Hand-over after the visit to a specialist maker of forestry crane attachments, who sells through dealers.

They want a hydraulic timber grapple to hang under the rotator of forwarders and truck-mounted timber cranes. Their dealers lose orders for want of this size. Volume is 400 a year. Works cost should stay under 1,700 euros, painted and with hoses.

What it must do:
- Grip area of 0.26 m², rated load 3,000 kg.
- Open at least 1,250 mm between the tips, to straddle a pile.
- Hold a single 110 mm log as well as a full bundle.
- Press with at least 13 kN as the tips meet, to get under logs that are frozen together.
- Close from fully open within 2 s. Both jaws must close together, or the bundle ends up off centre.
- Weigh no more than 240 kg without rotator, since every kilo comes off the crane's payload.
- Shut, and hoses not counted, stay within 950 x 530 mm in plan, to go down between the bunk stakes.

What it meets:
- The rotator has six M16 bolts on a 173 mm circle and a face 205 mm across. Two of the bolts lie on the line parallel to the jaw hinges.
- The crane gives 49 L/min at up to 25 MPa through the rotator. Its own valve holds the grip and its own stop button cuts the oil. There is no electric supply.
- Hose ends are G 1/2. Grease nipples must suit a normal grease gun (DIN 71412).

It works outdoors all year in mud, bark and snow. Drivers will stall it against stumps and let one jaw hit the ground, so full pressure with one jaw blocked is normal duty. Dealers repair in the yard: worn joints must be renewable with hand tools and a puller, and hinge parts must not stick out where logs can tear them off.

The designer's answer:

**What has to be held**

The rated load weighs 3,000 × 9.81 = 29.4 kN, but stalling at 25 MPa is worse. I size for three stall cases: a log pressed against the frame, one jaw blocked, and a thin log held by one jaw alone.

**1. One floating cylinder and a timing link**

One horizontal cylinder pushes both jaws apart above their pivots, so the tips close below. A cylinder for each jaw would use the same oil, at half the stroke each, but needs a second piston, gland, seal set and pair of hoses, and still something to keep the jaws in step. The cost aim rules it out. A link runs from the cylinder pin above the outer jaw's pivot to a pin below the inner jaw's pivot, so the jaws turn opposite ways.

**2. Short levers and a wide swing**

The pivots stand 600 mm apart. Each cylinder pin is 77 mm outboard and 40 mm above its pivot, a lever of 86.8 mm. A 268 mm stroke turns the jaws about 104° and puts the tips about 1.4 m apart.

Levers of 130 mm would need about 400 mm of stroke for the same swing. With the same 218 mm of dead length, the cylinder would measure 218 + 800 = 1,018 mm between eyes, over the 950 mm limit. Mine measures 754 mm.

The price is a lever arm of only 40 mm when shut, against 87 mm in mid travel and about 65 mm open.

**3. An 80 mm bore, set from both sides**

- Thrust is 25 × π × 80²/4 = 125.7 kN.
- As the tips meet, the cylinder's arm is about 82 mm and the tips hang about 625 mm below the pivots: 125.7 × 82/625 = 16 kN. A 70 mm bore gives 12.6 kN, too little.
- Closing takes 1.35 L, or 1.65 s at 49 L/min. A 90 mm bore takes 2.1 s, too slow.

The 45 mm rod, taken as a strut over the full 754 mm, buckles at about 730 kN. The barrel is 95.25 mm outside. At the relief by its rod port, the thinnest ring under pressure, it sees 25 × 81.6/(2 × 6.8) = 150 MPa.

**4. Four short pivot pins**

A through shaft would be simplest, but when shut the 95 mm barrel is centred only 40 mm above the outer pivot axis and would cut through it. Each jaw therefore has two short pins. A frame boss carries each one, with the jaw holding the pin on both sides of it.

The bosses are loaded most when the outer jaw is blocked wide open. The link then pushes on it with 125.7 × 66/45.4 = 183 kN, so the outer bosses take about (126 + 183)/2 = 155 kN on average before the obstacle's own push, and the one nearer the link about 180 kN. On two flanged bushes that is 180,000/(2 × 22.5 × 45) = 89 MPa.

**5. Jaws that pass each other in 530 mm**

To hold thin logs the jaws must overlap, so the inner jaw is narrower. Its bosses point inward from the cheeks and the outer jaw's point outward. If all four pointed outward, both pairs of tines would move out 32 mm a side and the width would be 546 mm. As laid out it is 481 mm over the pin retainers, with 16 mm between passing tines.

Tines are 15.88 mm and lever plates 12.7 mm, all wear steel of 450 HB. Cross tubes of S355 join them, 127 x 19 mm in the outer jaw and 101.6 x 19 mm in the inner. A thin log held by the outer jaw alone sizes the larger one: an estimated 13 kNm of bending on 137,700 mm³ gives 94 MPa. Solid bars would add about 29 kg and break the mass limit.

**6. A link for one blocked jaw**

With the inner jaw blocked and nearly shut, the link holds back the whole outer jaw: 125.7 × 40/29.1 = 173 kN. It is 38.1 mm thick. Beside the bore, less the grease hole, that gives 110 MPa. It runs beside the cylinder, which moves 29 mm off centre to make room.

**7. A pressed hood, closed by a belly**

The hood is 12.7 mm S355. Deck, two visors, four corner facets and two cheeks are pressed as one piece, since a box welded from plates would have long seams along those edges. A 6.35 mm ring on the deck gives the rotator its flat face, and the bolts clamp both.

A 9.53 mm belly plate with a rib closes the frame 163 mm below the pivots, where a 400 mm log presses with 45 kN. At its left end a notch clears the link. A relief on the other side narrows the far tongue to 22 mm, so that it gives with the ear of the cheek and spares the end of its weld.

**8. Joints a dealer can renew**

All seven pins are 45 mm 42CrMo4, hardened and ground. An M10 screw through each pin locks it in a welded boss, with its head between two ears. The ears reach 42 mm from the pin's axis: if they ended with the round of the boss, at 35 or 38 mm, the heads would stand 3 to 6 mm out. An M12 thread takes the puller. All bushes are bought wrapped bimetal. Eight greased joints have nipples inside steel guards.

**Making, at 400 a year**

- Tines, levers, tips, link, belly and rib: plasma cut, so a change costs no tooling. Lever holes for the cross tubes are milled, the tips are bevelled, and the belly gets two bends on the brake.
- Hood: plasma-cut blank, one press stroke, then trimmed and pierced. All pressed edges have a 30 mm outside radius.
- Flange ring: laser cut, and drilled together with the deck.
- Pivot bosses, cross tubes, spacers, pads and rod eye: turned from tube.
- Pin retainers and collars: investment cast steel, because seven are needed per grapple and their ears and notches would take long to mill.
- Cylinder base: flame cut, with a turned cup that backs the barrel's weld.
- Port blocks: milled from square bar.
- Barrel: cold-drawn S355 tube, relieved, threaded and honed after its port block is welded on.
- Rod: 16MnCr5, unhardened so that it can be welded; it is ground, then chromed with its eye welded on. Piston and gland: turned C45.
- Nipple guards: bent strip, or rings parted from tube.
- Bought: bushes, seals, guide bands, nipples, screws, piston nut, hoses and fittings.

Frame and jaws are welded in jigs and then bored in line, so weld distortion doesn't reach the pins. Wear plate is preheated to 150 °C only.

**Hoses**

Two DN12 hoses in spiral guards leave G 1/2 ports at the cylinder's two ends. They ship plugged and bend up to the rotator in service. There is no wiring.

**Assembly and service**

1. Press the bushes into the frame and link.
2. Pin the link to the inner jaw and lock it.
3. Offer up the inner jaw, fit its two pivot pins and lock them, then do the same with the outer jaw.
4. Fit gland, piston and nut on the rod, close the cylinder and press in its eye bushes. Slide it in from the right.
5. Fit the base pin, which also takes the link, then the rod pin, both from the near side.
6. Lock these two pins, connect the hoses, grease, cycle and test for leaks.

For service, undo the cross screw, pull the pin and press in new bushes.

**Check against the brief**

One change called for below is still missing from the model that follows. It must be made before release.

- Grip area 0.26 m²: missed slightly, about 0.25 m² by estimate. The tines must be redrawn with a fuller curve for 4% more area; the smallest log and the clearance at the outer tip then have to be worked out again.
- Rated load 3,000 kg: to be tested. Fully shut, the jaws have room only for thin logs, so the 40 mm arm never has to hold it. With the tips meeting, a round load is centred about 390 mm below the pivots on tines that slope about 27°. Each jaw carries half, 14.7 kN, and the cylinder needs 14.7 × (300 + 390 × tan 27°)/82 = 89 kN. Of its 125.7 kN, about 114 kN remains after an estimated 9% of friction. A jolt on the crane, or a bundle so thick that the tips stay apart, asks for more and could force the jaws open and drop the bundle, so both must be tried at the rated load before release.
- Opening 1,250 mm: met, about 1.4 m.
- 110 mm log: to be tested; estimated smallest 96 mm.
- Tip force 13 kN: met by calculation, 16 kN, or about 15 kN after friction.
- Closing in 2 s: met, 1.65 s. The link keeps the jaws together.
- Mass 240 kg: to be weighed. The planning figure is 190 kg; adding up the pieces gives about 216 kg.
- Plan size 950 x 530 mm: met, about 845 x 481 mm.
- Rotator, oil supply, hose and nipple interfaces: met. The 205 mm face has six 17.5 mm holes on 173 mm, two of them on a line parallel to the hinges. The hoses are rated 280 bar for the crane's 250 and end in G 1/2; the nipples are DIN 71412.
- Full pressure with one jaw blocked, as normal duty: not shown. The stresses above are for a single stall; the fatigue life of link, levers and boss welds under 173 to 183 kN in the link has to be worked out before release.
- Yard repair with a puller and hand tools: to be tested on rusted pins.
- Hinge parts that logs can't tear off: met at the screw heads, the rest to be tested. The bosses are welded and the pins end flush with them or inside. The screw heads end 28.5 + 2.2 + 10 = 40.7 mm from the pin's axis, 1.3 mm inside their ears. The link pin's collar clears the end of the belly's notch by about 45 mm and the tongue beside it by 6.5 mm.
- Cost under 1,700 euros: not costed. The single cylinder, the common pin size and the profile-cut plates serve it, but every piece must be priced before release.

Weak spots still open:
- The belly sees about 200 MPa at stall, an estimate to be tested with strain gauges. How many stalls its welds survive must be calculated too.
- The cylinder's ends are the jaws' only stops, without cushioning. The blow on gland thread and base weld at full oil flow is still to be calculated.
- The pivots have no lip seals and rely on regular greasing. Bush wear must be tested in mud and snow; if it is too fast, the bosses need seals.
- Shut, the outer tip clears the inner tines by 20 mm, and a cylinder 2 mm too long takes about 8 mm of that.

design.py (build123d, millimetres) builds the pieces and their assembly, and ends with product, the parts list, where each made piece names the folder of its shop programs. Its other words: bodies: what moves as one, the first standing still; joins: how the copies of a body hold; joints: a tree, each at 0 in the pose drawn; flexible: thin and springy; stops: copies that meet at the end of a range; loops: pins that close a linkage; order: each copy with the way it comes from, and how far; show: about six seconds of the product at work; stands: false if it is held, hung or bolted down; mounted: what a wall, door or bench holds; along: threaded on before the wire is fixed; part_of: the larger machine; carries: the load of its use; yearly: how many are made in a year; spec: the ratings, loads, sizes and flows of such a product; drives: what moves each axis; tools: tool points with their payload. Part 1 of 2:

FILE: design.py
"""Hydraulic timber grapple, 0.26 m2: a pressed hood, two bypassing jaws, one floating cylinder and a timing link."""
import functools
import math

from build123d import *


# ---- Axes. Heights are measured from the jaw pivots; on a jaw, u runs outward from its pivot and v up, with the jaws shut.
PIVOT_X = 300
PIVOT_Z = 395.4  # shut, it rests on the backs of the inner tines
DECK = 274
CRANK = (77, 40)  # cylinder pin on either jaw
LINK_CRANK = (-70, -44)  # link pin on the inner jaw
STROKE = 268
PRESSURE = 25  # MPa
PAYLOAD = 3000  # kg
SQUEEZE = 45000  # N on a log of 400 mm, the largest that is pressed on the belly
TIP_FORCE = 28000  # N square to a tip plate, with the tips about to meet
LINK_PULL = 173000  # N, nearly shut, when the inner jaw alone is blocked
SIDE_PLAY = 1.25  # on either side of a boss or an eye
WELD_GAP = 0.4  # on diameter, where a turned piece is welded into a pierced or milled hole
CUT_GAP = 1.2  # and into a plasma-cut hole

# ---- Hood and flange
HOOD_T = 12.7
HOOD_R = 30  # outside radius of every pressed edge
CHEEK_Y = 160
KNEE_Z = 166  # the cheeks lean in above this
DECK_X, DECK_Y = 118, 134  # the flat of the crown, to its sharp corners
DECK_DIAGONAL, DECK_DIAGONAL_AT = 130, 35  # its cut corners: distance and direction
VISOR_SLOPE, CORNER_SLOPE = 30, 33
EAR_R = 53
SHOULDER = (226, KNEE_Z)  # where the edge of a cheek turns toward the ear
BROW = [(197, 197, 30), (165, DECK + 5, 0)]
MOUTH = [(145, 48, 150), (163, 96, 30), (159, 115, 8), (196, 139, 0)]  # half the opening of the crown, in plan
FLANGE_D = 205
FLANGE_T = 6.35  # it lies on the deck, and the rotator's bolts go through both
BOLT_CIRCLE, BOLT_HOLE, BOLTS = 173, 17.5, 6  # rotator flange, 6 x M16 on PCD 173
WINDOW_X, WINDOW_Y, WINDOW_FLAT = 72, 64.5, 28  # corners of the six-sided opening
WINDOW_R, WINDOW_END_R = 12, 55

# ---- Belly
BELLY_T = 9.53
BELLY_Z = -163  # its upper face
BELLY_ANGLE = 32
BELLY_R = 25
BELLY_X = PIVOT_X + (EAR_R + BELLY_Z * math.cos(math.radians(BELLY_ANGLE))) / math.sin(math.radians(BELLY_ANGLE))  # the slopes are tangent to the ears
BELLY_SLOPE = 118  # beyond each bend; it ends short of the levers
HORN_END, HORN_W = 175, 46  # tongues that run on to the outer pivots
FAR_HORN_W, NEAR_HORN_W = 38, 22  # and to the inner ones; the near one passes the link pin's collar
NOTCH_L, NOTCH_Y = 68, -28  # room for the link
RELIEF_AT, RELIEF_W, RELIEF_R = 30, 40, 18  # frees the far inner horn from the slope, so that it gives with its ear
RELIEF_MOUTH_Y = 40  # it opens toward the rib, and leaves the slope no free corner
HORN_HEEL = 12  # over this length the far inner horn narrows to a neck as wide as the near one
WING_X, WING_Y, WING_TAPER = 128, 191, 6
RIB_Y, RIB_X, RIB_TOP = -22, 240, -78
DRAIN_D, DRAINS = 20, [(75, 29), (75, -70)]  # one on either side of the rib, clear of where the log presses

# ---- Pins, bushes and pivot bosses
BORE = 45  # H7
PIN_D = 44.92
PIN_CHAMFER = 1.5
PIN_END = 12  # from the end of a pin to its cross screw
PULLER_D, PULLER_PITCH, PULLER_DEEP = 12, 1.75, 38  # M12 in the pin's end
PULLER_DRILL, PULLER_DRILL_DEEP = 10.2, 43
PULLER_MOUTH_D, PULLER_MOUTH_DEEP = 13.5, 20  # the thread starts behind the cross hole
PIN_SLOT_W, PIN_SLOT_DEEP = 5, 3  # to turn the pin until its cross hole lies in line
PIN_SINK = 1.5  # leads the screw into the cross hole
BUSH_OD, BUSH_PRESS = 50, 0.065  # ISO 3547 wrapped bush 45 x 50, and its interference in an H7 seat
PIVOT_BUSH_L, EYE_BUSH_L, LINK_BUSH_L = 25, 40, 35
BUSH_FLANGE_D, BUSH_FLANGE_T = 60, 2.5  # the flanges of the pivot bushes take the jaws' thrust
BUSH_RECESS_D, BUSH_RECESS = 61, 1.25
LEAD_IN = 1
BOSS_D, BOSS_L = 82, 57
BOSS_COLLAR_D, BOSS_COLLAR_L = 98, 6
BOSS_FLAT, BOSS_FLAT_L = 36, 31  # the nipple's seat: height above the axis, and length
BOSS_NIPPLE = 26  # from the collar
GUARD_T, GUARD_W, GUARD_L, GUARD_H, GUARD_R = 4.76, 41, 30, 17, 5
RING_D, RING_BORE, RING_H, RING_EDGE = 28.575, 20, 16, 0.5  # round nipple guards
RING_SLOT, RING_SLOT_DEEP = 8, 12
NIPPLE_D, NIPPLE_DRILL = 8, 7  # DIN 71412 A, M8 x 1
NIPPLE_TAP_DEEP = 8

# ---- Jaws. Outlines are corners (u, v, radius), from the nose along the back and round the pivot
TINE_T = 15.88
LEVER_T = 12.7
OUTER_TIP, OUTER_TIP_ANGLE = (-692, -197), -40  # shut, it stands 20 clear of the inner tines
INNER_TIP, INNER_TIP_ANGLE = (-598, -308), -28
OUTER_TINE = [(-555, -336, 400), (-143, -360, 530), (132, -152, 40), (32, 47, 47), (-102, 47, 45), (-17, -220, 180), (-483, -289, 560)]
INNER_TINE = [(-424, -412, 355), (-149, -363, 330), (93, -143, 50), (44, 47, 47), (-102, 47, 45), (-17, -238, 235), (-432, -365, 340)]
TINE_NOSE = [(30, 23, 15), (0, 7, 0), (0, 0, 0), (22, -7, 30)]  # along and across the tip plate, with a land for a fillet on both of its faces
SCALLOP_R, SCALLOP_BLEND = 26, 5  # opens the link pin's axis through the inner tines
OUTER_CRADLE, INNER_CRADLE = (-PIVOT_X, -262), (-PIVOT_X, -325)  # where a log lies on each tine, under the flange
TIP_T, TIP_W, TIP_LAND, TIP_BEVEL = 15.88, 90, 3, 25
OUTER_TUBE, INNER_TUBE = (37, -129, 127, 19.05), (24, -122, 101.6, 19.05)  # cross tubes (u, v, diameter, wall)
SEAT_STEP = 1.5  # they are turned true from both ends, up to shoulders for the far and the middle lever
SPIGOT_STEP, SPIGOT_L = 3, 8  # their ends stand half way through the tines, which lie on the shoulders
LOBE_R, HUB_R, TUBE_LAND = 41, 42, 12
PAD_D, SPACER_D = 63.5, 66.675
RETAINER_R, RETAINER_H, RETAINER_TAIL, RETAINER_TAIL_R, RETAINER_TAIL_H = 38, 24, 52, 14, 8
RETAINER_SLOPE_AT = 16  # where the tail begins to thin out
COLLAR_R, COLLAR_H, COLLAR_EAR = 35, 25, 26
NOTCH_W, NOTCH_FLOOR, NOTCH_R = 25, 28.5, 3
EAR_REACH, EAR_ROUND = 42, 10  # from the pin's axis; the ears stand 1.3 beyond the head of the cross screw
SCREW_D, SCREW_PITCH, SCREW_L, SCREW_HOLE = 10, 1.5, 65, 11  # it passes freely through the pin and screws into the far wall
WASHER_T = 2.2
PIVOT_SCREW_LEAN, CRANK_SCREW_LEAN, LINK_SCREW_LEAN = 46, -17, -110  # outward from upright

# ---- Link
LINK_T = 38.1
LINK_EYE_R, LINK_WAIST, LINK_BLEND, LINK_SEAT = 52, 46, 80, 48
LINK_EYE_SHIFT = 9  # the outline of an eye is centred so far toward the shank

# ---- Places along the pins (y)
INNER_BOSS_Y = CHEEK_Y  # the collars of the inner jaw's bosses lie on the outside of the cheeks
OUTER_BOSS_Y = CHEEK_Y - HOOD_T  # those of the outer jaw's on the inside
BOSS_ROOM = BUSH_FLANGE_T - BUSH_RECESS + SIDE_PLAY  # from the end of a boss to the jaw
INNER_TINE_Y = INNER_BOSS_Y + BOSS_COLLAR_L + BOSS_ROOM
OUTER_TINE_Y = OUTER_BOSS_Y - BOSS_COLLAR_L + BOSS_L + BOSS_ROOM
LEVER_Y = INNER_BOSS_Y + BOSS_COLLAR_L - BOSS_L - BOSS_ROOM - LEVER_T  # inner faces of the far and near levers
MIDDLE_Y = -35  # far face of the middle levers
CYLINDER_Y = (LEVER_Y + MIDDLE_Y) / 2
EYE_W = 101.6
EYE_PAD_L = (LEVER_Y - MIDDLE_Y - EYE_W) / 2 - SIDE_PLAY
LINK_Y = MIDDLE_Y - LEVER_T - SIDE_PLAY  # far face of the link
LINK_PAD_L = LEVER_Y + LINK_Y - LINK_T - SIDE_PLAY
SPACER_L = OUTER_BOSS_Y - BOSS_COLLAR_L - BOSS_ROOM - LEVER_Y - LEVER_T
INNER_PIN_L = INNER_TINE_Y + TINE_T + RETAINER_H - LEVER_Y
OUTER_PIN_L = OUTER_TINE_Y + TINE_T + RETAINER_H - LEVER_Y
PIN_OUT = COLLAR_H / 2 + PIN_END  # how far a crank pin stands out of its lever
BASE_PIN_L = 2 * (LEVER_Y + LEVER_T) + PIN_OUT
ROD_PIN_L = LEVER_Y - MIDDLE_Y + 2 * LEVER_T + PIN_OUT
LINK_PIN_L = LEVER_Y + MIDDLE_Y + LEVER_T + PIN_OUT
LINK_RUN, LINK_RISE = 2 * PIVOT_X + CRANK[0] + LINK_CRANK[0], CRANK[1] - LINK_CRANK[1]
LINK_L = math.hypot(LINK_RUN, LINK_RISE)

# ---- Cylinder 80/45. Lengths run from the base pin toward the rod eye.
EYES = 2 * (PIVOT_X + CRANK[0])
BARREL_D, BARREL_BORE = 95.25, 80
ROD_SIZE, ROD_D = 45, 44.92  # f7 once it has its 0.02 of chrome
BASE_FACE, BASE_H, BASE_BACK = 38, 96, 43
CUP_D, CUP_FLOOR, CUP_RIM = 72, 36, 56  # the base ends in a cup, which swells with the barrel and stops the piston
BASE_SPIGOT_D, BARREL_AT = 79.8, 49  # the cup centres the barrel and backs its seam
SEAM_ROOT_D, SEAM_GAP, SEAM_BEVEL, SEAM_CAP = 82, 3, 5, 1  # the root run melts the step that sets its gap
EYE_NIPPLE_LEAN, BASE_SEAT = 35, 44
PISTON_D, PISTON_L, PISTON_BORE = 79.6, 44, 30
NOSE_D, NOSE_L = 68, 6  # piston and gland leave the port a ring of room
NUT_ROOM_D, NUT_ROOM_L = 60, 20
NUT_D, NUT_PITCH, NUT_AF, NUT_H = 27, 2, 41, 27  # DIN 980 V M27 x 2
BAND_T, PISTON_BAND_W, PISTON_BAND_AT = 1.5, 20, 4
PISTON_SEAL_D, PISTON_SEAL_W, PISTON_SEAL_AT = 69, 4.2, 28  # ISO 7425-1 groove
STEM_RING, STEM_CORD, STEM_GROOVE_D, STEM_GROOVE_W, STEM_RING_AT = 30, 2.5, 34, 3.4, 33
GLAND_L, GLAND_HEAD, GLAND_PILOT_D, GLAND_BORE = 60, 12, 79.9, 45.4
GLAND_THREAD, GLAND_PITCH, GLAND_THREAD_L, GLAND_RELIEF = 85, 2, 22, 4  # M85 x 2
GLAND_RING, GLAND_CORD, GLAND_GROOVE_D, GLAND_GROOVE_W, GLAND_RING_AT = 74, 3.5, 74.4, 4.8, 11
BACK_UP_W = 1.4  # behind the gland's O-ring
ROD_BAND_W, ROD_BAND_AT = 20, 7
ROD_SEAL_D, ROD_SEAL_H, ROD_SEAL_GROOVE, ROD_SEAL_AT = 55, 7, 8, 35  # ISO 5597 groove
WIPER_D, WIPER_W, WIPER_LIP_D, WIPER_AT = 53, 4, 48, 54  # ISO 6195 groove
SEAL_PRELOAD = 0.45  # each lip of a free seal stands so far beyond the face that it seals on
SPANNER_D, SPANNER_DEEP, SPANNER_CIRCLE = 8, 7, 74  # for a pin spanner
PISTON_AT = CUP_RIM + STROKE
GLAND_AT = PISTON_AT + PISTON_L
BARREL_L = GLAND_AT + GLAND_L - GLAND_HEAD - BARREL_AT
BARREL_THREAD_L = GLAND_THREAD_L + 4
EYE_D, EYE_EDGE, ROD_EYE_SEAT = 86, 3, 40
PORT_RELIEF_D, PORT_RELIEF_W, PORT_RAMP = 81.6, 11, 3  # the piston's seal passes the rod port without touching its edge
SPOT_D, SPOT_AT = 50, 38  # spot face on the eye, the floor of the rod's weld groove
SOCKET_D, SOCKET_AT, ROD_PILOT_D = 12, 33, 11.9  # centres the rod for welding and sets the root gap
ROD_GAP, ROD_BEVEL = 2, 12
ROD_WELD_D, ROD_WELD_AT = 68, 26  # the weld runs out on the eye as a cone
ROD_L = EYES - SOCKET_AT - GLAND_AT
STEM_D, STEM_RELIEF, STEM_PROUD = 29.95, 3.15, 3  # the thread stands proud of the nut
OIL_D = 9.5
PORT_D, PORT_PITCH, PORT_DRILL, PORT_DEEP, PORT_TAP_DEEP = 20.96, 1.814, 19, 19, 15  # ISO 228 G 1/2
PORT_W, PORT_AXIS, PORT_H, PORT_R = 34, 22, 39, 12
ROD_PORT_L, ROD_PORT_FACE, ROD_PORT_LEAN = 46, 28, 50
BASE_PORT_L, BASE_PORT_FACE, BASE_PORT_AT, BASE_PORT_Y = 40, 21, 13, 6
BASE_OIL_Z, BASE_OIL_D = 33, 9
BASE_OIL_RISE, BASE_OIL_L = 10, 27  # from the cup's floor it climbs over the bush seat

# ---- Hoses and fittings. Routes are measured from the base pin, on the cylinder's axis.
HOSE_OD, HOSE_ID, HOSE_BEND = 20.8, 12.7, 70  # SAE 100R19 DN12, with its least bend radius
HEX_AF, SWIVEL_L, SWIVEL_THREAD = 27, 21, 11
FERRULE_D, FERRULE_L, HOSE_SEAT = 26.5, 41, 9
STUD_L, ADAPTOR_HEX, OIL_WAY = 14, 8, 10
CONE_D, CONE_L = 17, 6  # 60 degree seat, ISO 8434-6
PLUG_AF, PLUG_HEX = 22, 9
SEAL_OD, SEAL_WEB, SEAL_ID, SEAL_T, SEAL_LIP = 28.58, 24.07, 21.54, 2.49, 0.25
WRAP_ID, WRAP_OD, WRAP_PITCH, WRAP_GAP = 21.6, 27, 20, 0.7
CLOSING_LEAD, CLOSING_ROUTE = 30, [(-475, -19, 81), (-637, -77, 79), (-753, -164, 63)]
OPENING_LEAD, OPENING_ROUTE = 30, [(-131, 41, 73), (-66, -8, 112), (-94, -110, 123), (-165, -133, 92)]


def polar(r, angle):
    return (r * math.cos(math.radians(angle)), r * math.sin(math.radians(angle)))


def rounded(corners):
    """A face through corners (x, y, radius)."""
    with BuildSketch() as face:
        Polygon(*[c[:2] for c in corners], align=None)
        for x, y, r in corners:
            if r:
                fillet(face.vertices().sort_by_distance((x, y, 0))[0], r)
    return face.sketch


def belt(discs):
    """The face inside a belt drawn round discs (x, y, radius), which are listed anticlockwise."""
    pairs = list(zip(discs, discs[1:] + discs[:1]))
    normals = [math.degrees(math.atan2(b[1] - a[1], b[0] - a[0]) - math.acos((a[2] - b[2]) / math.dist(a[:2], b[:2]))) for a, b in pairs]
    rim = lambda disc, angle: Vector(disc[:2]) + Vector(polar(disc[2], angle))
    with BuildSketch() as face:
        with BuildLine():
            for k, (a, b) in enumerate(pairs):
                turn = (normals[k] - normals[k - 1]) % 360
                ThreePointArc(rim(a, normals[k - 1]), rim(a, normals[k] - turn / 2), rim(a, normals[k]))
                Line(rim(a, normals[k]), rim(b, normals[k]))
        make_face()
    return face.sketch


def turned(profile):
    """A solid of revolution about z, from its half section (radius, z)."""
    with BuildPart() as body:
        with BuildSketch(Plane.XZ):
            Polygon(*profile, align=None)
        revolve(axis=Axis.Z)
    return body.part


def half_section(*points):
    """A half section from (diameter, z)."""
    return [(d / 2, z) for d, z in points]


def ring(outside, inside, start, length):
    return turned([(inside / 2, start), (outside / 2, start), (outside / 2, start + length), (inside / 2, start + length)])


def drilled(at, along, d, depth):
    """What a 118 degree drill takes out."""
    return Plane(at, z_dir=along) * turned([(0, 0), (d / 2, 0), (d / 2, depth), (0, depth + 0.3 * d)])


def bored(at, along, d, depth):
    """A hole with a flat floor, or the length of a thread."""
    return Plane(at, z_dir=along) * turned([(0, 0), (d / 2, 0), (d / 2, depth), (0, depth)])


def countersunk(at, along, d):
    return Plane(at, z_dir=along) * turned([(0, 0), (d / 2, 0), (0, d / 2)])


def nipple_hole(at, along, depth):
    return drilled(at, along, NIPPLE_DRILL, depth) + bored(at, along, NIPPLE_D, NIPPLE_TAP_DEEP)


def seat(d, length):
    """A through bore along z, with a lead-in at both ends."""
    r = d / 2
    return turned([(0, 0), (r + LEAD_IN, 0), (r, LEAD_IN), (r, length - LEAD_IN), (r + LEAD_IN, length), (0, length)])


# ---------------------------------------------------------------- frame
@functools.cache
def crown(inset):
    """The pressed form, inset from its outer skin: flat deck, two visors, four corner facets and two cheeks."""
    lean = math.degrees(math.atan2(DECK - KNEE_Z, CHEEK_Y - DECK_Y))
    facets = [(DECK_Y, a, lean) for a in (90, 270)] + [(DECK_X, a, VISOR_SLOPE) for a in (0, 180)]
    facets += [(DECK_DIAGONAL, a + s * DECK_DIAGONAL_AT, CORNER_SLOPE) for a in (0, 180) for s in (1, -1)]
    with BuildPart() as form:
        with Locations((0, 0, DECK - HOOD_R)):
            Box(2 * (PIVOT_X + 2 * EAR_R), 2 * (CHEEK_Y - HOOD_R), DECK - BELLY_Z + HOOD_R, align=(Align.CENTER, Align.CENTER, Align.MAX))
        for distance, direction, slope in facets:
            out, up = polar(1, 90 - slope)
            split(bisect_by=Plane((*polar(distance, direction), DECK), z_dir=(*polar(out, direction), up)).offset(-HOOD_R), keep=Keep.BOTTOM)
        offset(amount=HOOD_R - inset, kind=Kind.ARC)
    return form.part


def cheek_corners():
    """The right half of a cheek's outline, from the belly up. The ear's corner lies where its two tangents meet."""
    reach = math.dist(SHOULDER, (PIVOT_X, 0))
    top = math.degrees(math.atan2(SHOULDER[1], SHOULDER[0] - PIVOT_X) - math.acos(EAR_R / reach))
    low = BELLY_ANGLE - 90
    x, z = polar(EAR_R / math.cos(math.radians(top - low) / 2), (top + low) / 2)
    return [(BELLY_X, BELLY_Z, BELLY_R), (PIVOT_X + x, z, EAR_R), (*SHOULDER, 40), *BROW]


WINDOW = [(s * x, s * y, r) for s in (1, -1) for x, y, r in ((WINDOW_FLAT, -WINDOW_Y, WINDOW_R), (WINDOW_X, 0, WINDOW_END_R), (WINDOW_FLAT, WINDOW_Y, WINDOW_R))]
BOLT_PLACES = [polar(BOLT_CIRCLE / 2, 90 + 360 / BOLTS * k) for k in range(BOLTS)]


def make_hood():
    half = cheek_corners()
    side, opening = rounded(half + [(-x, z, r) for x, z, r in reversed(half)]), rounded(WINDOW)
    edge = [(x, -y, r) for x, y, r in reversed(MOUTH)] + MOUTH
    mouth = rounded([(2 * PIVOT_X, edge[0][1], 0), (2 * PIVOT_X, edge[-1][1], 0), *reversed(edge)])
    with BuildPart() as hood:
        add(crown(0))
        add(crown(HOOD_T), mode=Mode.SUBTRACT)
        with BuildSketch(Plane.XZ):  # outline of the cheeks, with the holes for the bosses
            add(side)
            with Locations((PIVOT_X, 0), (-PIVOT_X, 0)):
                Circle((BOSS_D + WELD_GAP) / 2, mode=Mode.SUBTRACT)
        extrude(amount=CHEEK_Y + 1, both=True, mode=Mode.INTERSECT)
        with BuildSketch(Plane.XY.offset(KNEE_Z)):  # both open ends, and the window and bolt holes under the flange
            add(mouth)
            add(mouth, rotation=180)
            add(opening)
            with Locations(*BOLT_PLACES):
                Circle(BOLT_HOLE / 2)
        extrude(amount=DECK, mode=Mode.SUBTRACT)
    return hood.part


def make_rotator_flange():
    opening = rounded(WINDOW)
    with BuildPart() as flange:
        with BuildSketch():
            Circle(FLANGE_D / 2)
            add(opening, mode=Mode.SUBTRACT)
        extrude(amount=FLANGE_T)
        with Locations(*BOLT_PLACES):
            Hole(BOLT_HOLE / 2)
    return flange.part


BELLY_FLAT = BELLY_X - BELLY_R * math.tan(math.radians(BELLY_ANGLE / 2))  # half the flat between the bends


def belly_slope(side):
    """The underside of a slope, from the end of its bend: x runs up it, z is toward the hood."""
    x, z = polar(BELLY_R + BELLY_T, BELLY_ANGLE - 90)
    run, rise = polar(1, BELLY_ANGLE)
    return Plane((side * (BELLY_FLAT + x), 0, BELLY_R + BELLY_T + z), x_dir=(side * run, 0, rise), z_dir=(-side * rise, 0, run))


def belly_ends():
    """Corners of the two ends, as (distance up the slope, y, radius): a horn under each pivot, and at the left the relief and the link's notch."""
    end, horn, notch = BELLY_SLOPE, HORN_END, BELLY_SLOPE - NOTCH_L
    far, neck, near = CHEEK_Y - FAR_HORN_W, CHEEK_Y - NEAR_HORN_W, NEAR_HORN_W - CHEEK_Y
    relief = [(end + HORN_HEEL / 2, far, 10), (end - HORN_HEEL / 2, neck, 10), (RELIEF_AT, neck, RELIEF_R), (RELIEF_AT, neck - RELIEF_W, RELIEF_R), (end, RELIEF_MOUTH_Y, 10)]
    right = [(horn, -CHEEK_Y, 0), (horn, HORN_W - CHEEK_Y, 20), (end, HORN_W - CHEEK_Y, 10), (end, CHEEK_Y - HORN_W, 10), (horn, CHEEK_Y - HORN_W, 20), (horn, CHEEK_Y, 0)]
    left = [(horn, CHEEK_Y, 0), (horn, neck, 20), *relief, (end, NOTCH_Y, 0), (notch, NOTCH_Y, 10), (notch, near, 10), (horn, near, 20), (horn, -CHEEK_Y, 0)]
    return right, left


WING = [(WING_X, CHEEK_Y, 0), (WING_X - WING_TAPER, WING_Y, 5), (WING_TAPER - WING_X, WING_Y, 5), (-WING_X, CHEEK_Y, 0)]


def make_belly_plate():
    right, left = belly_ends()
    middle = rounded([(BELLY_FLAT, -CHEEK_Y, 0), (BELLY_FLAT, CHEEK_Y, 0), *WING, (-BELLY_FLAT, CHEEK_Y, 0), (-BELLY_FLAT, -CHEEK_Y, 0), *[(-x, -y, r) for x, y, r in WING]])
    slopes = {side: rounded([(0, CHEEK_Y, 0), (0, -CHEEK_Y, 0), *[(s, side * y, r) for s, y, r in end]]) for side, end in ((1, right), (-1, left))}
    with BuildPart() as belly:
        extrude(middle, amount=BELLY_T, dir=(0, 0, 1))
        with Locations(*[(*at, BELLY_T) for at in DRAINS]):
            Hole(DRAIN_D / 2)
        for side, face in slopes.items():
            with BuildSketch(Plane.YZ.offset(side * BELLY_FLAT)):  # bend
                Rectangle(2 * CHEEK_Y, BELLY_T, align=(Align.CENTER, Align.MIN))
            revolve(axis=Axis((side * BELLY_FLAT, 0, BELLY_R + BELLY_T), (0, -side, 0)), revolution_arc=BELLY_ANGLE)
            with BuildSketch(belly_slope(side)):
                add(face)
            extrude(amount=BELLY_T)
    return belly.part


def make_belly_rib():
    half = [(BELLY_X, BELLY_Z, BELLY_R), (RIB_X, BELLY_Z + (RIB_X - BELLY_X) * math.tan(math.radians(BELLY_ANGLE)), 0), (RIB_X, RIB_TOP, 5)]
    outline = rounded(half + [(-x, z, r) for x, z, r in reversed(half)])
    with BuildPart() as rib:
        extrude(outline, amount=BELLY_T, dir=(0, 0, 1))
    return rib.part


BOSS_END = BOSS_L - BOSS_COLLAR_L
BOSS_ENDS = [(-BOSS_COLLAR_L, 1), (BOSS_END, -1)]  # z, and the way into the bore
BOSS_COLLAR = [(BOSS_D + 2, -BOSS_COLLAR_L), (BOSS_COLLAR_D, -1)]  # (diameter, z)
BOSS_BODY = [(BOSS_D - 2, BOSS_END), (BOSS_D, BOSS_END - 1), (BOSS_D, 0), (BOSS_COLLAR_D, 0)]


def make_pivot_boss():
    """z = 0 is the collar's face on the cheek; the nipple's seat looks toward +x."""
    body = turned(half_section((0, -BOSS_COLLAR_L), *BOSS_COLLAR, *reversed(BOSS_BODY), (0, BOSS_END)))
    bore, grease = Pos(0, 0, BUSH_RECESS - BOSS_COLLAR_L) * seat(BUSH_OD, BOSS_L - 2 * BUSH_RECESS), nipple_hole((BOSS_FLAT, 0, BOSS_NIPPLE), (-1, 0, 0), BOSS_FLAT - BORE / 2)
    recesses = [bored((0, 0, z), (0, 0, way), BUSH_RECESS_D, BUSH_RECESS) for z, way in BOSS_ENDS]
    with BuildPart() as boss:
        add(body)
        add(recesses, mode=Mode.SUBTRACT)
        add(bore, mode=Mode.SUBTRACT)
        with Locations((BOSS_FLAT, 0, HOOD_T)):  # seat for the nipple and its guard
            Box(BOSS_D, BOSS_D, BOSS_FLAT_L, align=(Align.MIN, Align.CENTER, Align.MIN), mode=Mode.SUBTRACT)
        add(grease, mode=Mode.SUBTRACT)
    return boss.part


def make_pivot_nipple_guard():
    """A strip bent to a U: its back lies on z = 0, its legs point up."""
    outside, inside = GUARD_W / 2, GUARD_W / 2 - GUARD_T
    section = rounded([(-outside, GUARD_L, 0), (-outside, 0, GUARD_R + GUARD_T), (outside, 0, GUARD_R + GUARD_T), (outside, GUARD_L, 0),
                       (inside, GUARD_L, 0), (inside, GUARD_T, GUARD_R), (-inside, GUARD_T, GUARD_R), (-inside, GUARD_L, 0)])
    with BuildPart() as guard:
        with BuildSketch(Plane.XZ):
            add(section)
        extrude(amount=GUARD_H / 2, both=True)
    return guard.part


# ---------------------------------------------------------------- jaws
def plate(outline, thickness, holes, lead_ins=()):
    with BuildPart() as piece:
        extrude(outline, amount=thickness, dir=(0, 0, 1))
        for u, v, d in holes:
            with Locations((u, v, thickness)):
                Hole(d / 2)
        for lead_in in lead_ins:
            add(lead_in, mode=Mode.SUBTRACT)
    return piece.part


def tine_outline(corners, tip, angle):
    return rounded(corners + [(*tuple(Vector(tip) + Vector(x, y).rotate(Axis.Z, angle))[:2], r) for x, y, r in TINE_NOSE])


def outer_tine_outline():
    return tine_outline(OUTER_TINE, OUTER_TIP, OUTER_TIP_ANGLE)


def inner_tine_outline():
    whole = tine_outline(INNER_TINE, INNER_TIP, INNER_TIP_ANGLE)
    with BuildSketch() as outline:
        add(whole)
        with Locations(LINK_CRANK):
            Circle(SCALLOP_R, mode=Mode.SUBTRACT)
        fillet(outline.edges().filter_by(GeomType.CIRCLE).filter_by(lambda e: abs(e.radius - SCALLOP_R) < 0.01).vertices(), SCALLOP_BLEND)
    return outline.sketch


def seat_hole(tube):
    return (*tube[:2], tube[2] - 2 * SEAT_STEP + WELD_GAP)


def spigot_hole(tube):
    return (*tube[:2], tube[2] - 2 * (SEAT_STEP + SPIGOT_STEP) + CUT_GAP)


def make_outer_jaw_tine():
    return plate(outer_tine_outline(), TINE_T, [(0, 0, BORE), spigot_hole(OUTER_TUBE)])


def make_inner_jaw_tine():
    return plate(inner_tine_outline(), TINE_T, [(0, 0, BORE), spigot_hole(INNER_TUBE)])


# The pins that each lever carries, anticlockwise; its cross tube; and the bore that a pin meets without a pad or collar before it, with the face that it comes to.
OUTER_LEVER = [CRANK, (0, 0)], OUTER_TUBE, (*CRANK, LEVER_T)
FAR_LEVER = [CRANK, (0, 0)], INNER_TUBE, (0, 0, LEVER_T)
MIDDLE_LEVER = [CRANK, (0, 0), LINK_CRANK], INNER_TUBE, (*LINK_CRANK, 0)
NEAR_LEVER = [(0, 0), LINK_CRANK], INNER_TUBE, (0, 0, 0)


def lever_outline(pins, tube):
    return belt([(*at, HUB_R if at == (0, 0) else LOBE_R) for at in pins] + [(*tube[:2], tube[2] / 2 + TUBE_LAND)])


def lever(pins, tube, mouth):
    lead_in = countersunk(mouth, (0, 0, -1 if mouth[2] else 1), BORE + 2 * LEAD_IN)
    return plate(lever_outline(pins, tube), LEVER_T, [(*at, BORE) for at in pins] + [seat_hole(tube)], [lead_in])


def make_outer_jaw_lever():
    return lever(*OUTER_LEVER)


def make_inner_far_lever():
    return lever(*FAR_LEVER)


def make_inner_middle_lever():
    return lever(*MIDDLE_LEVER)


def make_inner_near_lever():
    return lever(*NEAR_LEVER)


def sleeve(outside, inside, length, edge=0):
    with BuildPart() as piece:
        with BuildSketch():
            Circle(outside / 2)
            Circle(inside / 2, mode=Mode.SUBTRACT)
        extrude(amount=length)
        if edge:
            chamfer(piece.edges().filter_by(GeomType.CIRCLE).group_by(Axis.Z)[-1], edge)
    return piece.part


def tube_ends(d, half):
    """The near and the far end of a cross tube, as (diameter, z) from the end inward: the tine's spigot and the levers' seat."""
    seat_d = d - 2 * SEAT_STEP
    spigot = seat_d - 2 * SPIGOT_STEP
    steps = [(spigot - 2 * LEAD_IN, SPIGOT_L), (spigot, SPIGOT_L - LEAD_IN), (spigot, 0), (seat_d - 1, 0), (seat_d, -0.5)]
    return [[(a, way * (half + z)) for a, z in steps] + [(seat_d, y), (d, y)] for way, y in ((-1, MIDDLE_Y), (1, LEVER_Y))]


def cross_tube(tube, half):
    """z runs along the pins, from the middle of the jaw."""
    d, wall = tube[2:]
    near, far = tube_ends(d, half)
    with BuildPart() as piece:
        with BuildSketch(Plane.XZ):
            Polygon(*half_section((d - 2 * wall, -half - SPIGOT_L), *near, *reversed(far), (d - 2 * wall, half + SPIGOT_L)), align=None)
        revolve(axis=Axis.Z)
    return piece.part


def make_outer_cross_tube():
    return cross_tube(OUTER_TUBE, OUTER_TINE_Y)


def make_inner_cross_tube():
    return cross_tube(INNER_TUBE, INNER_TINE_Y)


def make_eye_pad():
    return sleeve(PAD_D, BORE, EYE_PAD_L, LEAD_IN)


def make_link_pad():
    return sleeve(PAD_D, BORE, LINK_PAD_L, LEAD_IN)


def make_pivot_spacer():
    return sleeve(SPACER_D, BORE, SPACER_L, LEAD_IN)


def tip_plate(half):
    """The bevelled edge lies along y at x = 0."""
    with BuildPart() as tip:
        with BuildSketch(Plane.XZ):
            Polygon((0, 0), (TIP_W, 0), (TIP_W, TIP_T), ((TIP_T - TIP_LAND) / math.tan(math.radians(TIP_BEVEL)), TIP_T), (0, TIP_LAND), align=None)
        extrude(amount=half, both=True)
    return tip.part


def make_outer_jaw_tip():
    return tip_plate(OUTER_TINE_Y)


def make_inner_jaw_tip():
    return tip_plate(INNER_TINE_Y)


def screw_notch(r):
    """Corners of the two ears and the notch between them, at the +x end of a boss; the ears reach r from its axis."""
    return [(r, -COLLAR_EAR, EAR_ROUND), (r, -NOTCH_W / 2, 0), (NOTCH_FLOOR, -NOTCH_W / 2, NOTCH_R), (NOTCH_FLOOR, NOTCH_W / 2, NOTCH_R), (r, NOTCH_W / 2, 0), (r, COLLAR_EAR, EAR_ROUND)]


def boss_outline(r, body):
    """A round or drop-shaped body, with ears that guard the cross screw."""
    ears = rounded([(0, -COLLAR_EAR, 0), *screw_notch(r), (0, COLLAR_EAR, 0)])
    with BuildSketch() as outline:
        add(body)
        with Locations((NOTCH_FLOOR, 0)):
            Rectangle(r, NOTCH_W, align=(Align.MIN, Align.CENTER), mode=Mode.SUBTRACT)
        add(ears)
    return outline.sketch


def retainer_blank():
    """The screw comes from +x; the tail lies level along the tine."""
    turn, tail = 90 + PIVOT_SCREW_LEAN, RETAINER_TAIL + RETAINER_TAIL_R
    outline = boss_outline(EAR_REACH, belt([(0, 0, RETAINER_R), (*polar(RETAINER_TAIL, turn), RETAINER_TAIL_R)]))
    with BuildPart() as blank:
        extrude(outline, amount=RETAINER_H, dir=(0, 0, 1))
        with BuildSketch(Plane.XZ.rotated((0, 0, turn))):  # the tail thins out
            Polygon((RETAINER_SLOPE_AT, RETAINER_H), (tail, RETAINER_TAIL_H), (tail, RETAINER_H), align=None)
        extrude(amount=RETAINER_R, both=True, mode=Mode.SUBTRACT)
    return blank.part


def mirrored_retainer_blank():
    return mirror(retainer_blank(), Plane.XZ)


def collar_blank():
    with BuildSketch() as disc:
        Circle(COLLAR_R)
    outline = boss_outline(EAR_REACH, disc.sketch)
    with BuildPart() as blank:
        extrude(outline, amount=COLLAR_H, dir=(0, 0, 1))
    return blank.part


SCREW_REACH = SCREW_L + 2 * SCREW_D  # of drill and tap, which go right through


def screw_boss(blank, top, height):
    """Bored for its pin. At height, the cross screw passes the near wall and is threaded into the far one."""
    mouth = (NOTCH_FLOOR, 0, height)
    holes = [countersunk((0, 0, top), (0, 0, -1), BORE + 2 * LEAD_IN), bored(mouth, (-1, 0, 0), SCREW_HOLE, NOTCH_FLOOR), bored(mouth, (-1, 0, 0), SCREW_D, SCREW_REACH)]
    with BuildPart() as boss:
        add(blank)
        Hole(BORE / 2)
        for hole in holes:
            add(hole, mode=Mode.SUBTRACT)
    return boss.part


def make_pivot_retainer():
    return screw_boss(retainer_blank(), RETAINER_H, RETAINER_H - PIN_END)


def make_mirrored_pivot_retainer():
    return screw_boss(mirrored_retainer_blank(), RETAINER_H, RETAINER_H - PIN_END)


def make_pin_collar():
    return screw_boss(collar_blank(), COLLAR_H, COLLAR_H / 2)


def pin(length):
    """z = 0 is the end with the cross screw, which comes in from +x."""
    end, inward = (0, 0, 0), (0, 0, 1)
    puller = [drilled(end, inward, PULLER_MOUTH_D, PULLER_MOUTH_DEEP), drilled(end, inward, PULLER_DRILL, PULLER_DRILL_DEEP), bored(end, inward, PULLER_D, PULLER_DEEP)]
    with BuildPart() as piece:
        Cylinder(PIN_D / 2, length, align=(Align.CENTER, Align.CENTER, Align.MIN))
        chamfer(piece.edges().filter_by(GeomType.CIRCLE), PIN_CHAMFER)
        for hole in puller:
            add(hole, mode=Mode.SUBTRACT)
        with Locations(Plane((PIN_D / 2, 0, PIN_END), z_dir=(1, 0, 0))):
            CounterSinkHole(SCREW_HOLE / 2, SCREW_HOLE / 2 + PIN_SINK, counter_sink_angle=90)
        Box(PIN_SLOT_W, 2 * PIN_D, 2 * PIN_SLOT_DEEP, mode=Mode.SUBTRACT)
    return piece.part


def make_outer_pivot_pin():
    return pin(OUTER_PIN_L)


def make_inner_pivot_pin():
    return pin(INNER_PIN_L)


def make_base_pin():
    return pin(BASE_PIN_L)


def make_rod_pin():
    return pin(ROD_PIN_L)


def make_link_pin():
    return pin(LINK_PIN_L)


# ---------------------------------------------------------------- link
def link_outline(seat_at=LINK_SEAT):
    with BuildSketch() as outline:
        with Locations((LINK_EYE_SHIFT, 0), (LINK_L - LINK_EYE_SHIFT, 0)):
            Circle(LINK_EYE_R)
        Rectangle(LINK_L, LINK_WAIST, align=(Align.MIN, Align.CENTER))
        fillet(outline.vertices().filter_by(lambda v: abs(abs(v.Y) - LINK_WAIST / 2) < 0.01), LINK_BLEND)
        with Locations((LINK_L / 2, 0)):  # flats on the eyes; the upper ones seat the nipples and their guards
            Rectangle(2 * LINK_L, 2 * seat_at, mode=Mode.INTERSECT)
    return outline.sketch


def make_timing_link():
    outline, bore = link_outline(), seat(BUSH_OD, LINK_T)
    grease = nipple_hole((0, LINK_SEAT, LINK_T / 2), (0, -1, 0), LINK_SEAT - BORE / 2)
    with BuildPart() as link:
        extrude(outline, amount=LINK_T, dir=(0, 0, 1))
        with Locations((0, 0), (LINK_L, 0)):
            add(bore, mode=Mode.SUBTRACT)
            add(grease, mode=Mode.SUBTRACT)
    return link.part


def make_eye_nipple_guard():
    return sleeve(RING_D, RING_BORE, RING_H, RING_EDGE)


def make_link_nipple_guard():
    body = make_eye_nipple_guard()
    with BuildPart() as guard:
        add(body)
        with Locations((0, 0, RING_H - RING_SLOT_DEEP)):  # lets dirt out
            Box(RING_D, RING_SLOT, RING_H, align=(Align.MIN, Align.CENTER, Align.MIN), mode=Mode.SUBTRACT)
    return guard.part


# ---------------------------------------------------------------- cylinder
EYE_NIPPLE = polar(1, 90 - EYE_NIPPLE_LEAN)  # outward and up


def base_outline(face=BASE_FACE):
    out, up = EYE_NIPPLE
    return rounded([(-face, -BASE_H / 2, 0), (BASE_BACK, -BASE_H / 2, BASE_BACK), (BASE_BACK, (BASE_SEAT - BASE_BACK * out) / up, 8),
                    ((BASE_SEAT - BASE_H / 2 * up) / out, BASE_H / 2, 0), (-face, BASE_H / 2, 0)])


# The outside of the cup and its hollow, as (diameter, distance from the pin), from the rim back
CUP = [(BASE_SPIGOT_D - 1, CUP_RIM), (BASE_SPIGOT_D, CUP_RIM - 0.5), (BASE_SPIGOT_D, BARREL_AT), (SEAM_ROOT_D, BARREL_AT), (SEAM_ROOT_D, BARREL_AT - SEAM_GAP),
       (BARREL_D, BARREL_AT - SEAM_GAP - SEAM_BEVEL), (BARREL_D, BASE_FACE)]
CUP_HOLLOW = [(CUP_D, CUP_RIM), (CUP_D, CUP_FLOOR + 3), (CUP_D - 2, CUP_FLOOR + 1), (CUP_D - 6, CUP_FLOOR)]
BASE_OIL_WAY = Vector(polar(1, BASE_OIL_RISE))
BASE_OIL_MOUTH = Vector(-BASE_PORT_AT, BASE_OIL_Z, -BASE_PORT_Y) - BASE_OIL_WAY * ((CUP_FLOOR - BASE_PORT_AT) / BASE_OIL_WAY.X)


def make_cylinder_base():
    """The pin runs along z, y is up, and the barrel lies toward -x."""
    outline, bore, axis = base_outline(), Pos(0, 0, -EYE_W / 2) * seat(BUSH_OD, EYE_W), Plane((0, 0, 0), z_dir=(-1, 0, 0))
    cup, hollow = axis * turned(half_section((0, CUP_RIM), *CUP, (0, BASE_FACE))), axis * turned(half_section((0, CUP_RIM), *CUP_HOLLOW, (0, CUP_FLOOR)))
    holes = [nipple_hole(Vector(EYE_NIPPLE) * BASE_SEAT, -Vector(EYE_NIPPLE), BASE_SEAT - BORE / 2),
             drilled(BASE_OIL_MOUTH - BASE_OIL_WAY * OIL_D, BASE_OIL_WAY, OIL_D, OIL_D + BASE_OIL_L),
             drilled((-BASE_PORT_AT, BASE_H / 2, -BASE_PORT_Y), (0, -1, 0), BASE_OIL_D, BASE_H / 2 - BASE_OIL_Z)]
    with BuildPart() as base:
        extrude(outline, amount=EYE_W / 2, both=True)
        add(cup)
        add(hollow, mode=Mode.SUBTRACT)
        add(bore, mode=Mode.SUBTRACT)
        add(holes, mode=Mode.SUBTRACT)
    return base.part


def make_barrel_weld():
    """It fills the groove between base and barrel; z = 0 is the barrel's end."""
    return turned(half_section((SEAM_ROOT_D, -SEAM_GAP), (BARREL_D, -SEAM_GAP - SEAM_BEVEL), (BARREL_D + 2 * SEAM_CAP, -SEAM_BEVEL), (BARREL_D + 2 * SEAM_CAP, SEAM_BEVEL - SEAM_GAP),
                               *reversed(BARREL_BEVEL)))


def port_holes(face, height):
    """A G 1/2 port from x = face, and the way down to the cylinder at x = 0."""
    mouth = (face, 0, height)
    return [drilled(mouth, (-1, 0, 0), PORT_DRILL, PORT_DEEP), drilled(mouth, (-1, 0, 0), OIL_WAY, face + OIL_WAY / 2),
            bored(mouth, (-1, 0, 0), PORT_D, PORT_TAP_DEEP), drilled((0, 0, -PORT_AXIS), (0, 0, 1), OIL_D, height + PORT_AXIS)]


def port_outline(face, length, foot=0):
    """The side of a port block, with its rounded back."""
    return rounded([(face - length, foot, 0), (face, foot, 0), (face, PORT_H, 0), (face - length, PORT_H, PORT_R)])


def make_base_port_block():
    outline, holes = port_outline(BASE_PORT_FACE, BASE_PORT_L), port_holes(BASE_PORT_FACE, PORT_AXIS)
    with BuildPart() as block:
        with Locations((BASE_PORT_FACE, 0, 0)):
            Box(BASE_PORT_L, PORT_W, PORT_H, align=(Align.MAX, Align.CENTER, Align.MIN))
        chamfer(block.edges().filter_by(Axis.X).group_by(Axis.Z)[-1], 3)
        with BuildSketch(Plane.XZ):
            add(outline)
        extrude(amount=PORT_W, both=True, mode=Mode.INTERSECT)
        add(holes, mode=Mode.SUBTRACT)
    return block.part


ROD_PORT_SADDLE = BARREL_D / 2 - math.sqrt(BARREL_D**2 - PORT_W**2) / 2  # how far the block's edges reach down the barrel


def make_rod_port_block():
    outline, holes = port_outline(ROD_PORT_FACE, ROD_PORT_L, -ROD_PORT_SADDLE), port_holes(ROD_PORT_FACE, PORT_AXIS)
    with BuildPart() as block:
        with BuildSketch(Plane.XZ):
            add(outline)
        extrude(amount=PORT_W / 2, both=True)
        with Locations((0, 0, -BARREL_D / 2)):  # saddle
            Cylinder(BARREL_D / 2, 2 * ROD_PORT_L, rotation=(0, 90, 0), mode=Mode.SUBTRACT)
        add(holes, mode=Mode.SUBTRACT)
    return block.part


def inside_grooves(grooves):
    return [ring(d, 0, at, width) for d, at, width in grooves]


def outside_grooves(grooves):
    return [ring(BARREL_D, d, at, width) for d, at, width in grooves]


# The turned pieces of the cylinder. Profiles are (diameter, z); grooves are (diameter of the root, z, width).
BARREL_ROOT = BARREL_L - BARREL_THREAD_L
BARREL_BEVEL = [(SEAM_ROOT_D, 0), (BARREL_D, SEAM_BEVEL)]  # for the weld to the base
BARREL_LEAD = [(BARREL_BORE + 2, BARREL_ROOT), (BARREL_BORE, BARREL_ROOT - 3)]  # takes the seals in
BARREL_RELIEF = (GLAND_THREAD + 0.5, BARREL_ROOT, GLAND_RELIEF)
BARREL_PORT_AT, EDGE = GLAND_AT - BARREL_AT, 0.5
PORT_RELIEF = [(BARREL_BORE, BARREL_PORT_AT + PORT_RELIEF_W / 2 + PORT_RAMP), (PORT_RELIEF_D, BARREL_PORT_AT + PORT_RELIEF_W / 2),
               (PORT_RELIEF_D, BARREL_PORT_AT - PORT_RELIEF_W / 2), (BARREL_BORE, BARREL_PORT_AT - PORT_RELIEF_W / 2 - PORT_RAMP)]


def make_cylinder_barrel():
    """z = 0 is the end on the base."""
    body = turned(half_section((BARREL_BORE + 2 * EDGE, 0), *BARREL_BEVEL, (BARREL_D, BARREL_L - EDGE), (BARREL_D - 2 * EDGE, BARREL_L), (GLAND_THREAD, BARREL_L), (GLAND_THREAD, BARREL_ROOT),
                          *BARREL_LEAD, *PORT_RELIEF, (BARREL_BORE, EDGE)))
    relief, port = inside_grooves([BARREL_RELIEF]), drilled((BARREL_D / 2, 0, BARREL_PORT_AT), (-1, 0, 0), OIL_D, (BARREL_D - BARREL_BORE) / 2 + 2)
    with BuildPart() as barrel:
        add(body)
        add(relief, mode=Mode.SUBTRACT)
        add(port, mode=Mode.SUBTRACT)
    return barrel.part


GLAND_SHOULDER = GLAND_L - GLAND_HEAD
GLAND_THREAD_AT = GLAND_SHOULDER - GLAND_THREAD_L
GLAND_FRONT = [(NOSE_D, 0), (NOSE_D, NOSE_L), (GLAND_PILOT_D - 2, NOSE_L), (GLAND_PILOT_D, NOSE_L + 2), (GLAND_PILOT_D, GLAND_THREAD_AT), (GLAND_THREAD - 3, GLAND_THREAD_AT),
               (GLAND_THREAD, GLAND_THREAD_AT + 1.5), (GLAND_THREAD, GLAND_SHOULDER), (BARREL_D - 2 * EDGE, GLAND_SHOULDER), (BARREL_D, GLAND_SHOULDER + EDGE)]

GLAND_BACK = [(BARREL_D - 6, GLAND_L), (BARREL_D, GLAND_L - 3)]
GLAND_HOLLOW = [(GLAND_BORE + 2 * EDGE, 0), (GLAND_BORE, EDGE), (GLAND_BORE, WIPER_AT)]
GLAND_OUTSIDE_GROOVES = [(GLAND_GROOVE_D, GLAND_RING_AT, GLAND_GROOVE_W + BACK_UP_W), (GLAND_THREAD - 3, GLAND_SHOULDER - GLAND_RELIEF, GLAND_RELIEF)]
GLAND_INSIDE_GROOVES = [(ROD_SIZE + 2 * BAND_T, ROD_BAND_AT, ROD_BAND_W), (ROD_SEAL_D, ROD_SEAL_AT, ROD_SEAL_GROOVE), (WIPER_D, WIPER_AT, WIPER_W)]
SPANNER_HOLES = [(s * SPANNER_CIRCLE / 2, 0, GLAND_L) for s in (1, -1)]


def make_gland():
    """z = 0 is the face that stops the piston."""
    body = turned(half_section(*GLAND_FRONT, *reversed(GLAND_BACK), (WIPER_LIP_D, GLAND_L), (WIPER_LIP_D, WIPER_AT), *reversed(GLAND_HOLLOW)))
    grooves = outside_grooves(GLAND_OUTSIDE_GROOVES) + inside_grooves(GLAND_INSIDE_GROOVES)
    holes = [drilled(at, (0, 0, -1), SPANNER_D, SPANNER_DEEP) for at in SPANNER_HOLES]
    with BuildPart() as gland:
        add(body)
        add(grooves, mode=Mode.SUBTRACT)
        add(holes, mode=Mode.SUBTRACT)
    return gland.part


PISTON_FRONT = [(PISTON_D - 2, 0), (PISTON_D, 1)]
PISTON_BACK = [(NOSE_D, PISTON_L), (NOSE_D, PISTON_L - NOSE_L), (PISTON_D - 2, PISTON_L - NOSE_L), (PISTON_D, PISTON_L - NOSE_L - 1)]
PISTON_HOLLOW = [(NUT_ROOM_D, 0), (NUT_ROOM_D, NUT_ROOM_L), (PISTON_BORE, NUT_ROOM_L)]
PISTON_MOUTH = [(PISTON_BORE + 2 * LEAD_IN, PISTON_L), (PISTON_BORE, PISTON_L - LEAD_IN)]
PISTON_OUTSIDE_GROOVES = [(BARREL_BORE - 2 * BAND_T, PISTON_BAND_AT, PISTON_BAND_W), (PISTON_SEAL_D, PISTON_SEAL_AT, PISTON_SEAL_W)]
PISTON_INSIDE_GROOVES = [(STEM_GROOVE_D, STEM_RING_AT, STEM_GROOVE_W)]


def make_piston():
    """z = 0 is the face toward the base."""
    body = turned(half_section(*PISTON_FRONT, *reversed(PISTON_BACK), *PISTON_MOUTH, *reversed(PISTON_HOLLOW)))
    grooves = outside_grooves(PISTON_OUTSIDE_GROOVES) + inside_grooves(PISTON_INSIDE_GROOVES)
    with BuildPart() as piston:
        add(body)
        add(grooves, mode=Mode.SUBTRACT)
    return piston.part


STEM_L = PISTON_L - NUT_ROOM_L - STEM_RELIEF
STEM_END = NUT_ROOM_L - PISTON_L - NUT_H - STEM_PROUD
ROD_STEM = [(NUT_D - 3, STEM_END), (NUT_D, STEM_END + 1.5), (NUT_D, -STEM_L), (STEM_D - 2, -STEM_L), (STEM_D, 2 - STEM_L), (STEM_D, 0), (ROD_D - 3, 0), (ROD_D, 4)]
ROD_ROOT = ROD_L + SOCKET_AT - SPOT_AT - ROD_GAP
ROD_END = [(ROD_PILOT_D - 2 * EDGE, ROD_L), (ROD_PILOT_D, ROD_L - EDGE), (ROD_PILOT_D, ROD_ROOT), (ROD_D, ROD_ROOT - ROD_BEVEL)]  # pilot and weld bevel
ROD_RELIEF = (NUT_D - 3, -STEM_L - STEM_RELIEF, STEM_RELIEF)


def make_piston_rod():
    """z = 0 is the shoulder for the piston."""
    body, relief = turned(half_section((0, STEM_END), *ROD_STEM, *reversed(ROD_END), (0, ROD_L))), outside_grooves([ROD_RELIEF])
    with BuildPart() as rod:
        add(body)
        add(relief, mode=Mode.SUBTRACT)
    return rod.part


def make_rod_eye():
    """The pin runs along z, y is up, and the rod comes from -x."""
    bore, grease = Pos(0, 0, -EYE_W / 2) * seat(BUSH_OD, EYE_W), nipple_hole(Vector(EYE_NIPPLE) * ROD_EYE_SEAT, -Vector(EYE_NIPPLE), ROD_EYE_SEAT - BORE / 2)
    with BuildPart() as eye:
        Cylinder(EYE_D / 2, EYE_W)
        chamfer(eye.edges().filter_by(GeomType.CIRCLE), EYE_EDGE)
        add(bore, mode=Mode.SUBTRACT)
        with BuildSketch(Plane(Vector(EYE_NIPPLE) * ROD_EYE_SEAT, z_dir=EYE_NIPPLE)):  # spot face for the nipple and its guard
            Circle((RING_D + WELD_GAP) / 2)
        extrude(amount=RING_H, mode=Mode.SUBTRACT)
        add(grease, mode=Mode.SUBTRACT)
        for d, at in ((SPOT_D, SPOT_AT), (SOCKET_D, SOCKET_AT)):
            with BuildSketch(Plane.YZ.offset(-at)):
                Circle(d / 2)
            extrude(amount=-EYE_D / 2, mode=Mode.SUBTRACT)
    return eye.part


def make_rod_weld():
    """It fills the groove between rod and eye. It lies as the eye does."""
    root = SPOT_AT + ROD_GAP
    section = half_section((ROD_PILOT_D, SPOT_AT), (SPOT_D, SPOT_AT), (SPOT_D, ROD_WELD_AT), (ROD_WELD_D, ROD_WELD_AT), (ROD_D, root + ROD_BEVEL), (ROD_PILOT_D, root))
    cone, eye = Plane((0, 0, 0), z_dir=(-1, 0, 0)) * turned(section), make_rod_eye()
    with BuildPart() as weld:
        add(cone)
        add(eye, mode=Mode.SUBTRACT)
    return weld.part


# ---------------------------------------------------------------- bought parts
def bush(length, grease_hole=False, flanged=False):
    with BuildPart() as piece:
        with BuildSketch():
            Circle((BUSH_OD + BUSH_PRESS) / 2)
            Circle(BORE / 2, mode=Mode.SUBTRACT)
        extrude(amount=length)
        if flanged:
            with BuildSketch():
                Circle(BUSH_FLANGE_D / 2)
                Circle(BORE / 2, mode=Mode.SUBTRACT)
            extrude(amount=BUSH_FLANGE_T)
            fillet(piece.edges().group_by(Axis.Z)[0].sort_by(SortBy.RADIUS)[0], BUSH_FLANGE_T)
        chamfer(piece.edges().group_by(Axis.Z)[-1] + ([] if flanged else piece.edges().group_by(Axis.Z)[0]), 0.5)
        with Locations((0, -BUSH_OD / 2, 0)):  # the joint
            Box(0.5, BUSH_OD / 2, 3 * length, mode=Mode.SUBTRACT)
        if grease_hole:
            with Locations((0, BUSH_OD / 2, length / 2)):
                Cylinder(3, BUSH_OD / 2, rotation=(90, 0, 0), mode=Mode.SUBTRACT)
    return piece.part


def make_cap_screw():
    with BuildPart() as screw:
        Cylinder(SCREW_D / 2, SCREW_L, align=(Align.CENTER, Align.CENTER, Align.MAX))
        chamfer(screw.edges().group_by(Axis.Z)[0], 0.6)
        Cylinder(8, SCREW_D, align=(Align.CENTER, Align.CENTER, Align.MIN))
        chamfer(screw.edges().group_by(Axis.Z)[-1], 1)
        with BuildSketch(Plane.XY.offset(SCREW_D)):
            RegularPolygon(4, 6, major_radius=False)
        extrude(amount=-5.5, mode=Mode.SUBTRACT)
    return screw.part


def make_spring_washer():
    body = ring(18.1, 10.2, 0, WASHER_T)
    with BuildPart() as washer:
        add(body)
        Box(10, 1, 3 * WASHER_T, align=(Align.MIN, Align.CENTER, Align.CENTER), mode=Mode.SUBTRACT)
    return washer.part


def hexagon_part(profile, across, start, height, bore=None):
    """A turned part with a hexagon for the spanner; bore is the half section of its hollow."""
    body, corner = turned(profile), across / math.sqrt(3)
    edges = turned([(0, start), (across / 2, start), (corner + 0.1, start + 1), (corner + 0.1, start + height - 1), (across / 2, start + height), (0, start + height)])
    hollow = turned(bore) if bore else None
    with BuildPart() as piece:
        with BuildSketch(Plane.XY.offset(start)):
            RegularPolygon(across / 2 + 0.01, 6, major_radius=False)
        extrude(amount=height)
        add(edges, mode=Mode.INTERSECT)
        add(body)
        if hollow:
            add(hollow, mode=Mode.SUBTRACT)
    return piece.part


NIPPLE_HEAD = [(3, 3), (2.45, 4.4), (2.45, 5.8), (3.25, 6.8), (3.25, 7.9), (1.6, 10.5), (0, 10.5)]


def make_grease_nipple():
    return hexagon_part([(0, -5.5), (3.4, -5.5), (NIPPLE_D / 2, -4.9), (NIPPLE_D / 2, 1), (3, 1), *NIPPLE_HEAD], 9, 0, 3, [(0, -5.5), (1.25, -5.5), (1.25, 3), (0, 3)])


def make_nipple_cap():
    body = turned([(2.95, 4.6), (5, 4.6), (5, 12), (4, 13), (0, 13), (0, 10.6), (3.3, 10.6), (3.3, 6.7), (2.95, 6.3)])
    with BuildPart() as cap:
        add(body)
        with BuildSketch(Plane.XY.offset(7)):  # pull tab
            with Locations((6.25, 0)):
                SlotOverall(5, 3.5)
        extrude(amount=1.2)
    return cap.part


def make_piston_nut():  # without its pinched locking crown
    return hexagon_part([(0, 0), (NUT_AF / 3, 0), (NUT_AF / 3, NUT_H), (0, NUT_H)], NUT_AF, 0, NUT_H, [(0, 0), (NUT_D / 2, 0), (NUT_D / 2, NUT_H), (0, NUT_H)])


def o_ring(bore, cord):
    with BuildPart() as piece:
        Torus((bore + cord) / 2, cord / 2)
    return piece.part


def guide_band(inside, width):
    body = ring(inside + 2 * BAND_T, inside, 0.1, width - 0.2)
    with BuildPart() as band:
        add(body)
        Box(inside, 2, 3 * width, align=(Align.MIN, Align.CENTER, Align.CENTER), mode=Mode.SUBTRACT)
    return band.part


def make_back_up_ring():
    return ring(BARREL_BORE, GLAND_GROOVE_D, 0, BACK_UP_W)


def make_piston_seal():  # ring and expander are drawn as one
    r, root, w = BARREL_BORE / 2 + SEAL_PRELOAD, PISTON_SEAL_D / 2 - SEAL_PRELOAD, PISTON_SEAL_W
    return turned([(root, 1.2), (root + 1.5, 0.3), (r - 2.5, 0.3), (r - 2.5, 0.1), (r - 0.3, 0.1), (r, 0.6), (r, w - 0.6), (r - 0.3, w - 0.1), (r - 2.5, w - 0.1), (r - 2.5, w - 0.3), (root + 1.5, w - 0.3), (root, w - 1.2)])


def make_rod_seal():
    """A U-cup: its heel lies on z = 0, its lips open to +z."""
    r, w, h = ROD_SIZE / 2 - SEAL_PRELOAD, (ROD_SEAL_D - ROD_SIZE) / 2 + 2 * SEAL_PRELOAD, ROD_SEAL_H
    return turned([(r + f * w, g * h) for f, g in ((0.5, 0.55), (0.3, 1), (0.12, 1), (0, 0.85), (0, 0.6), (0.09, 0.3), (0.09, 0), (0.91, 0), (0.91, 0.3), (1, 0.6), (1, 0.85), (0.88, 1), (0.7, 1))])
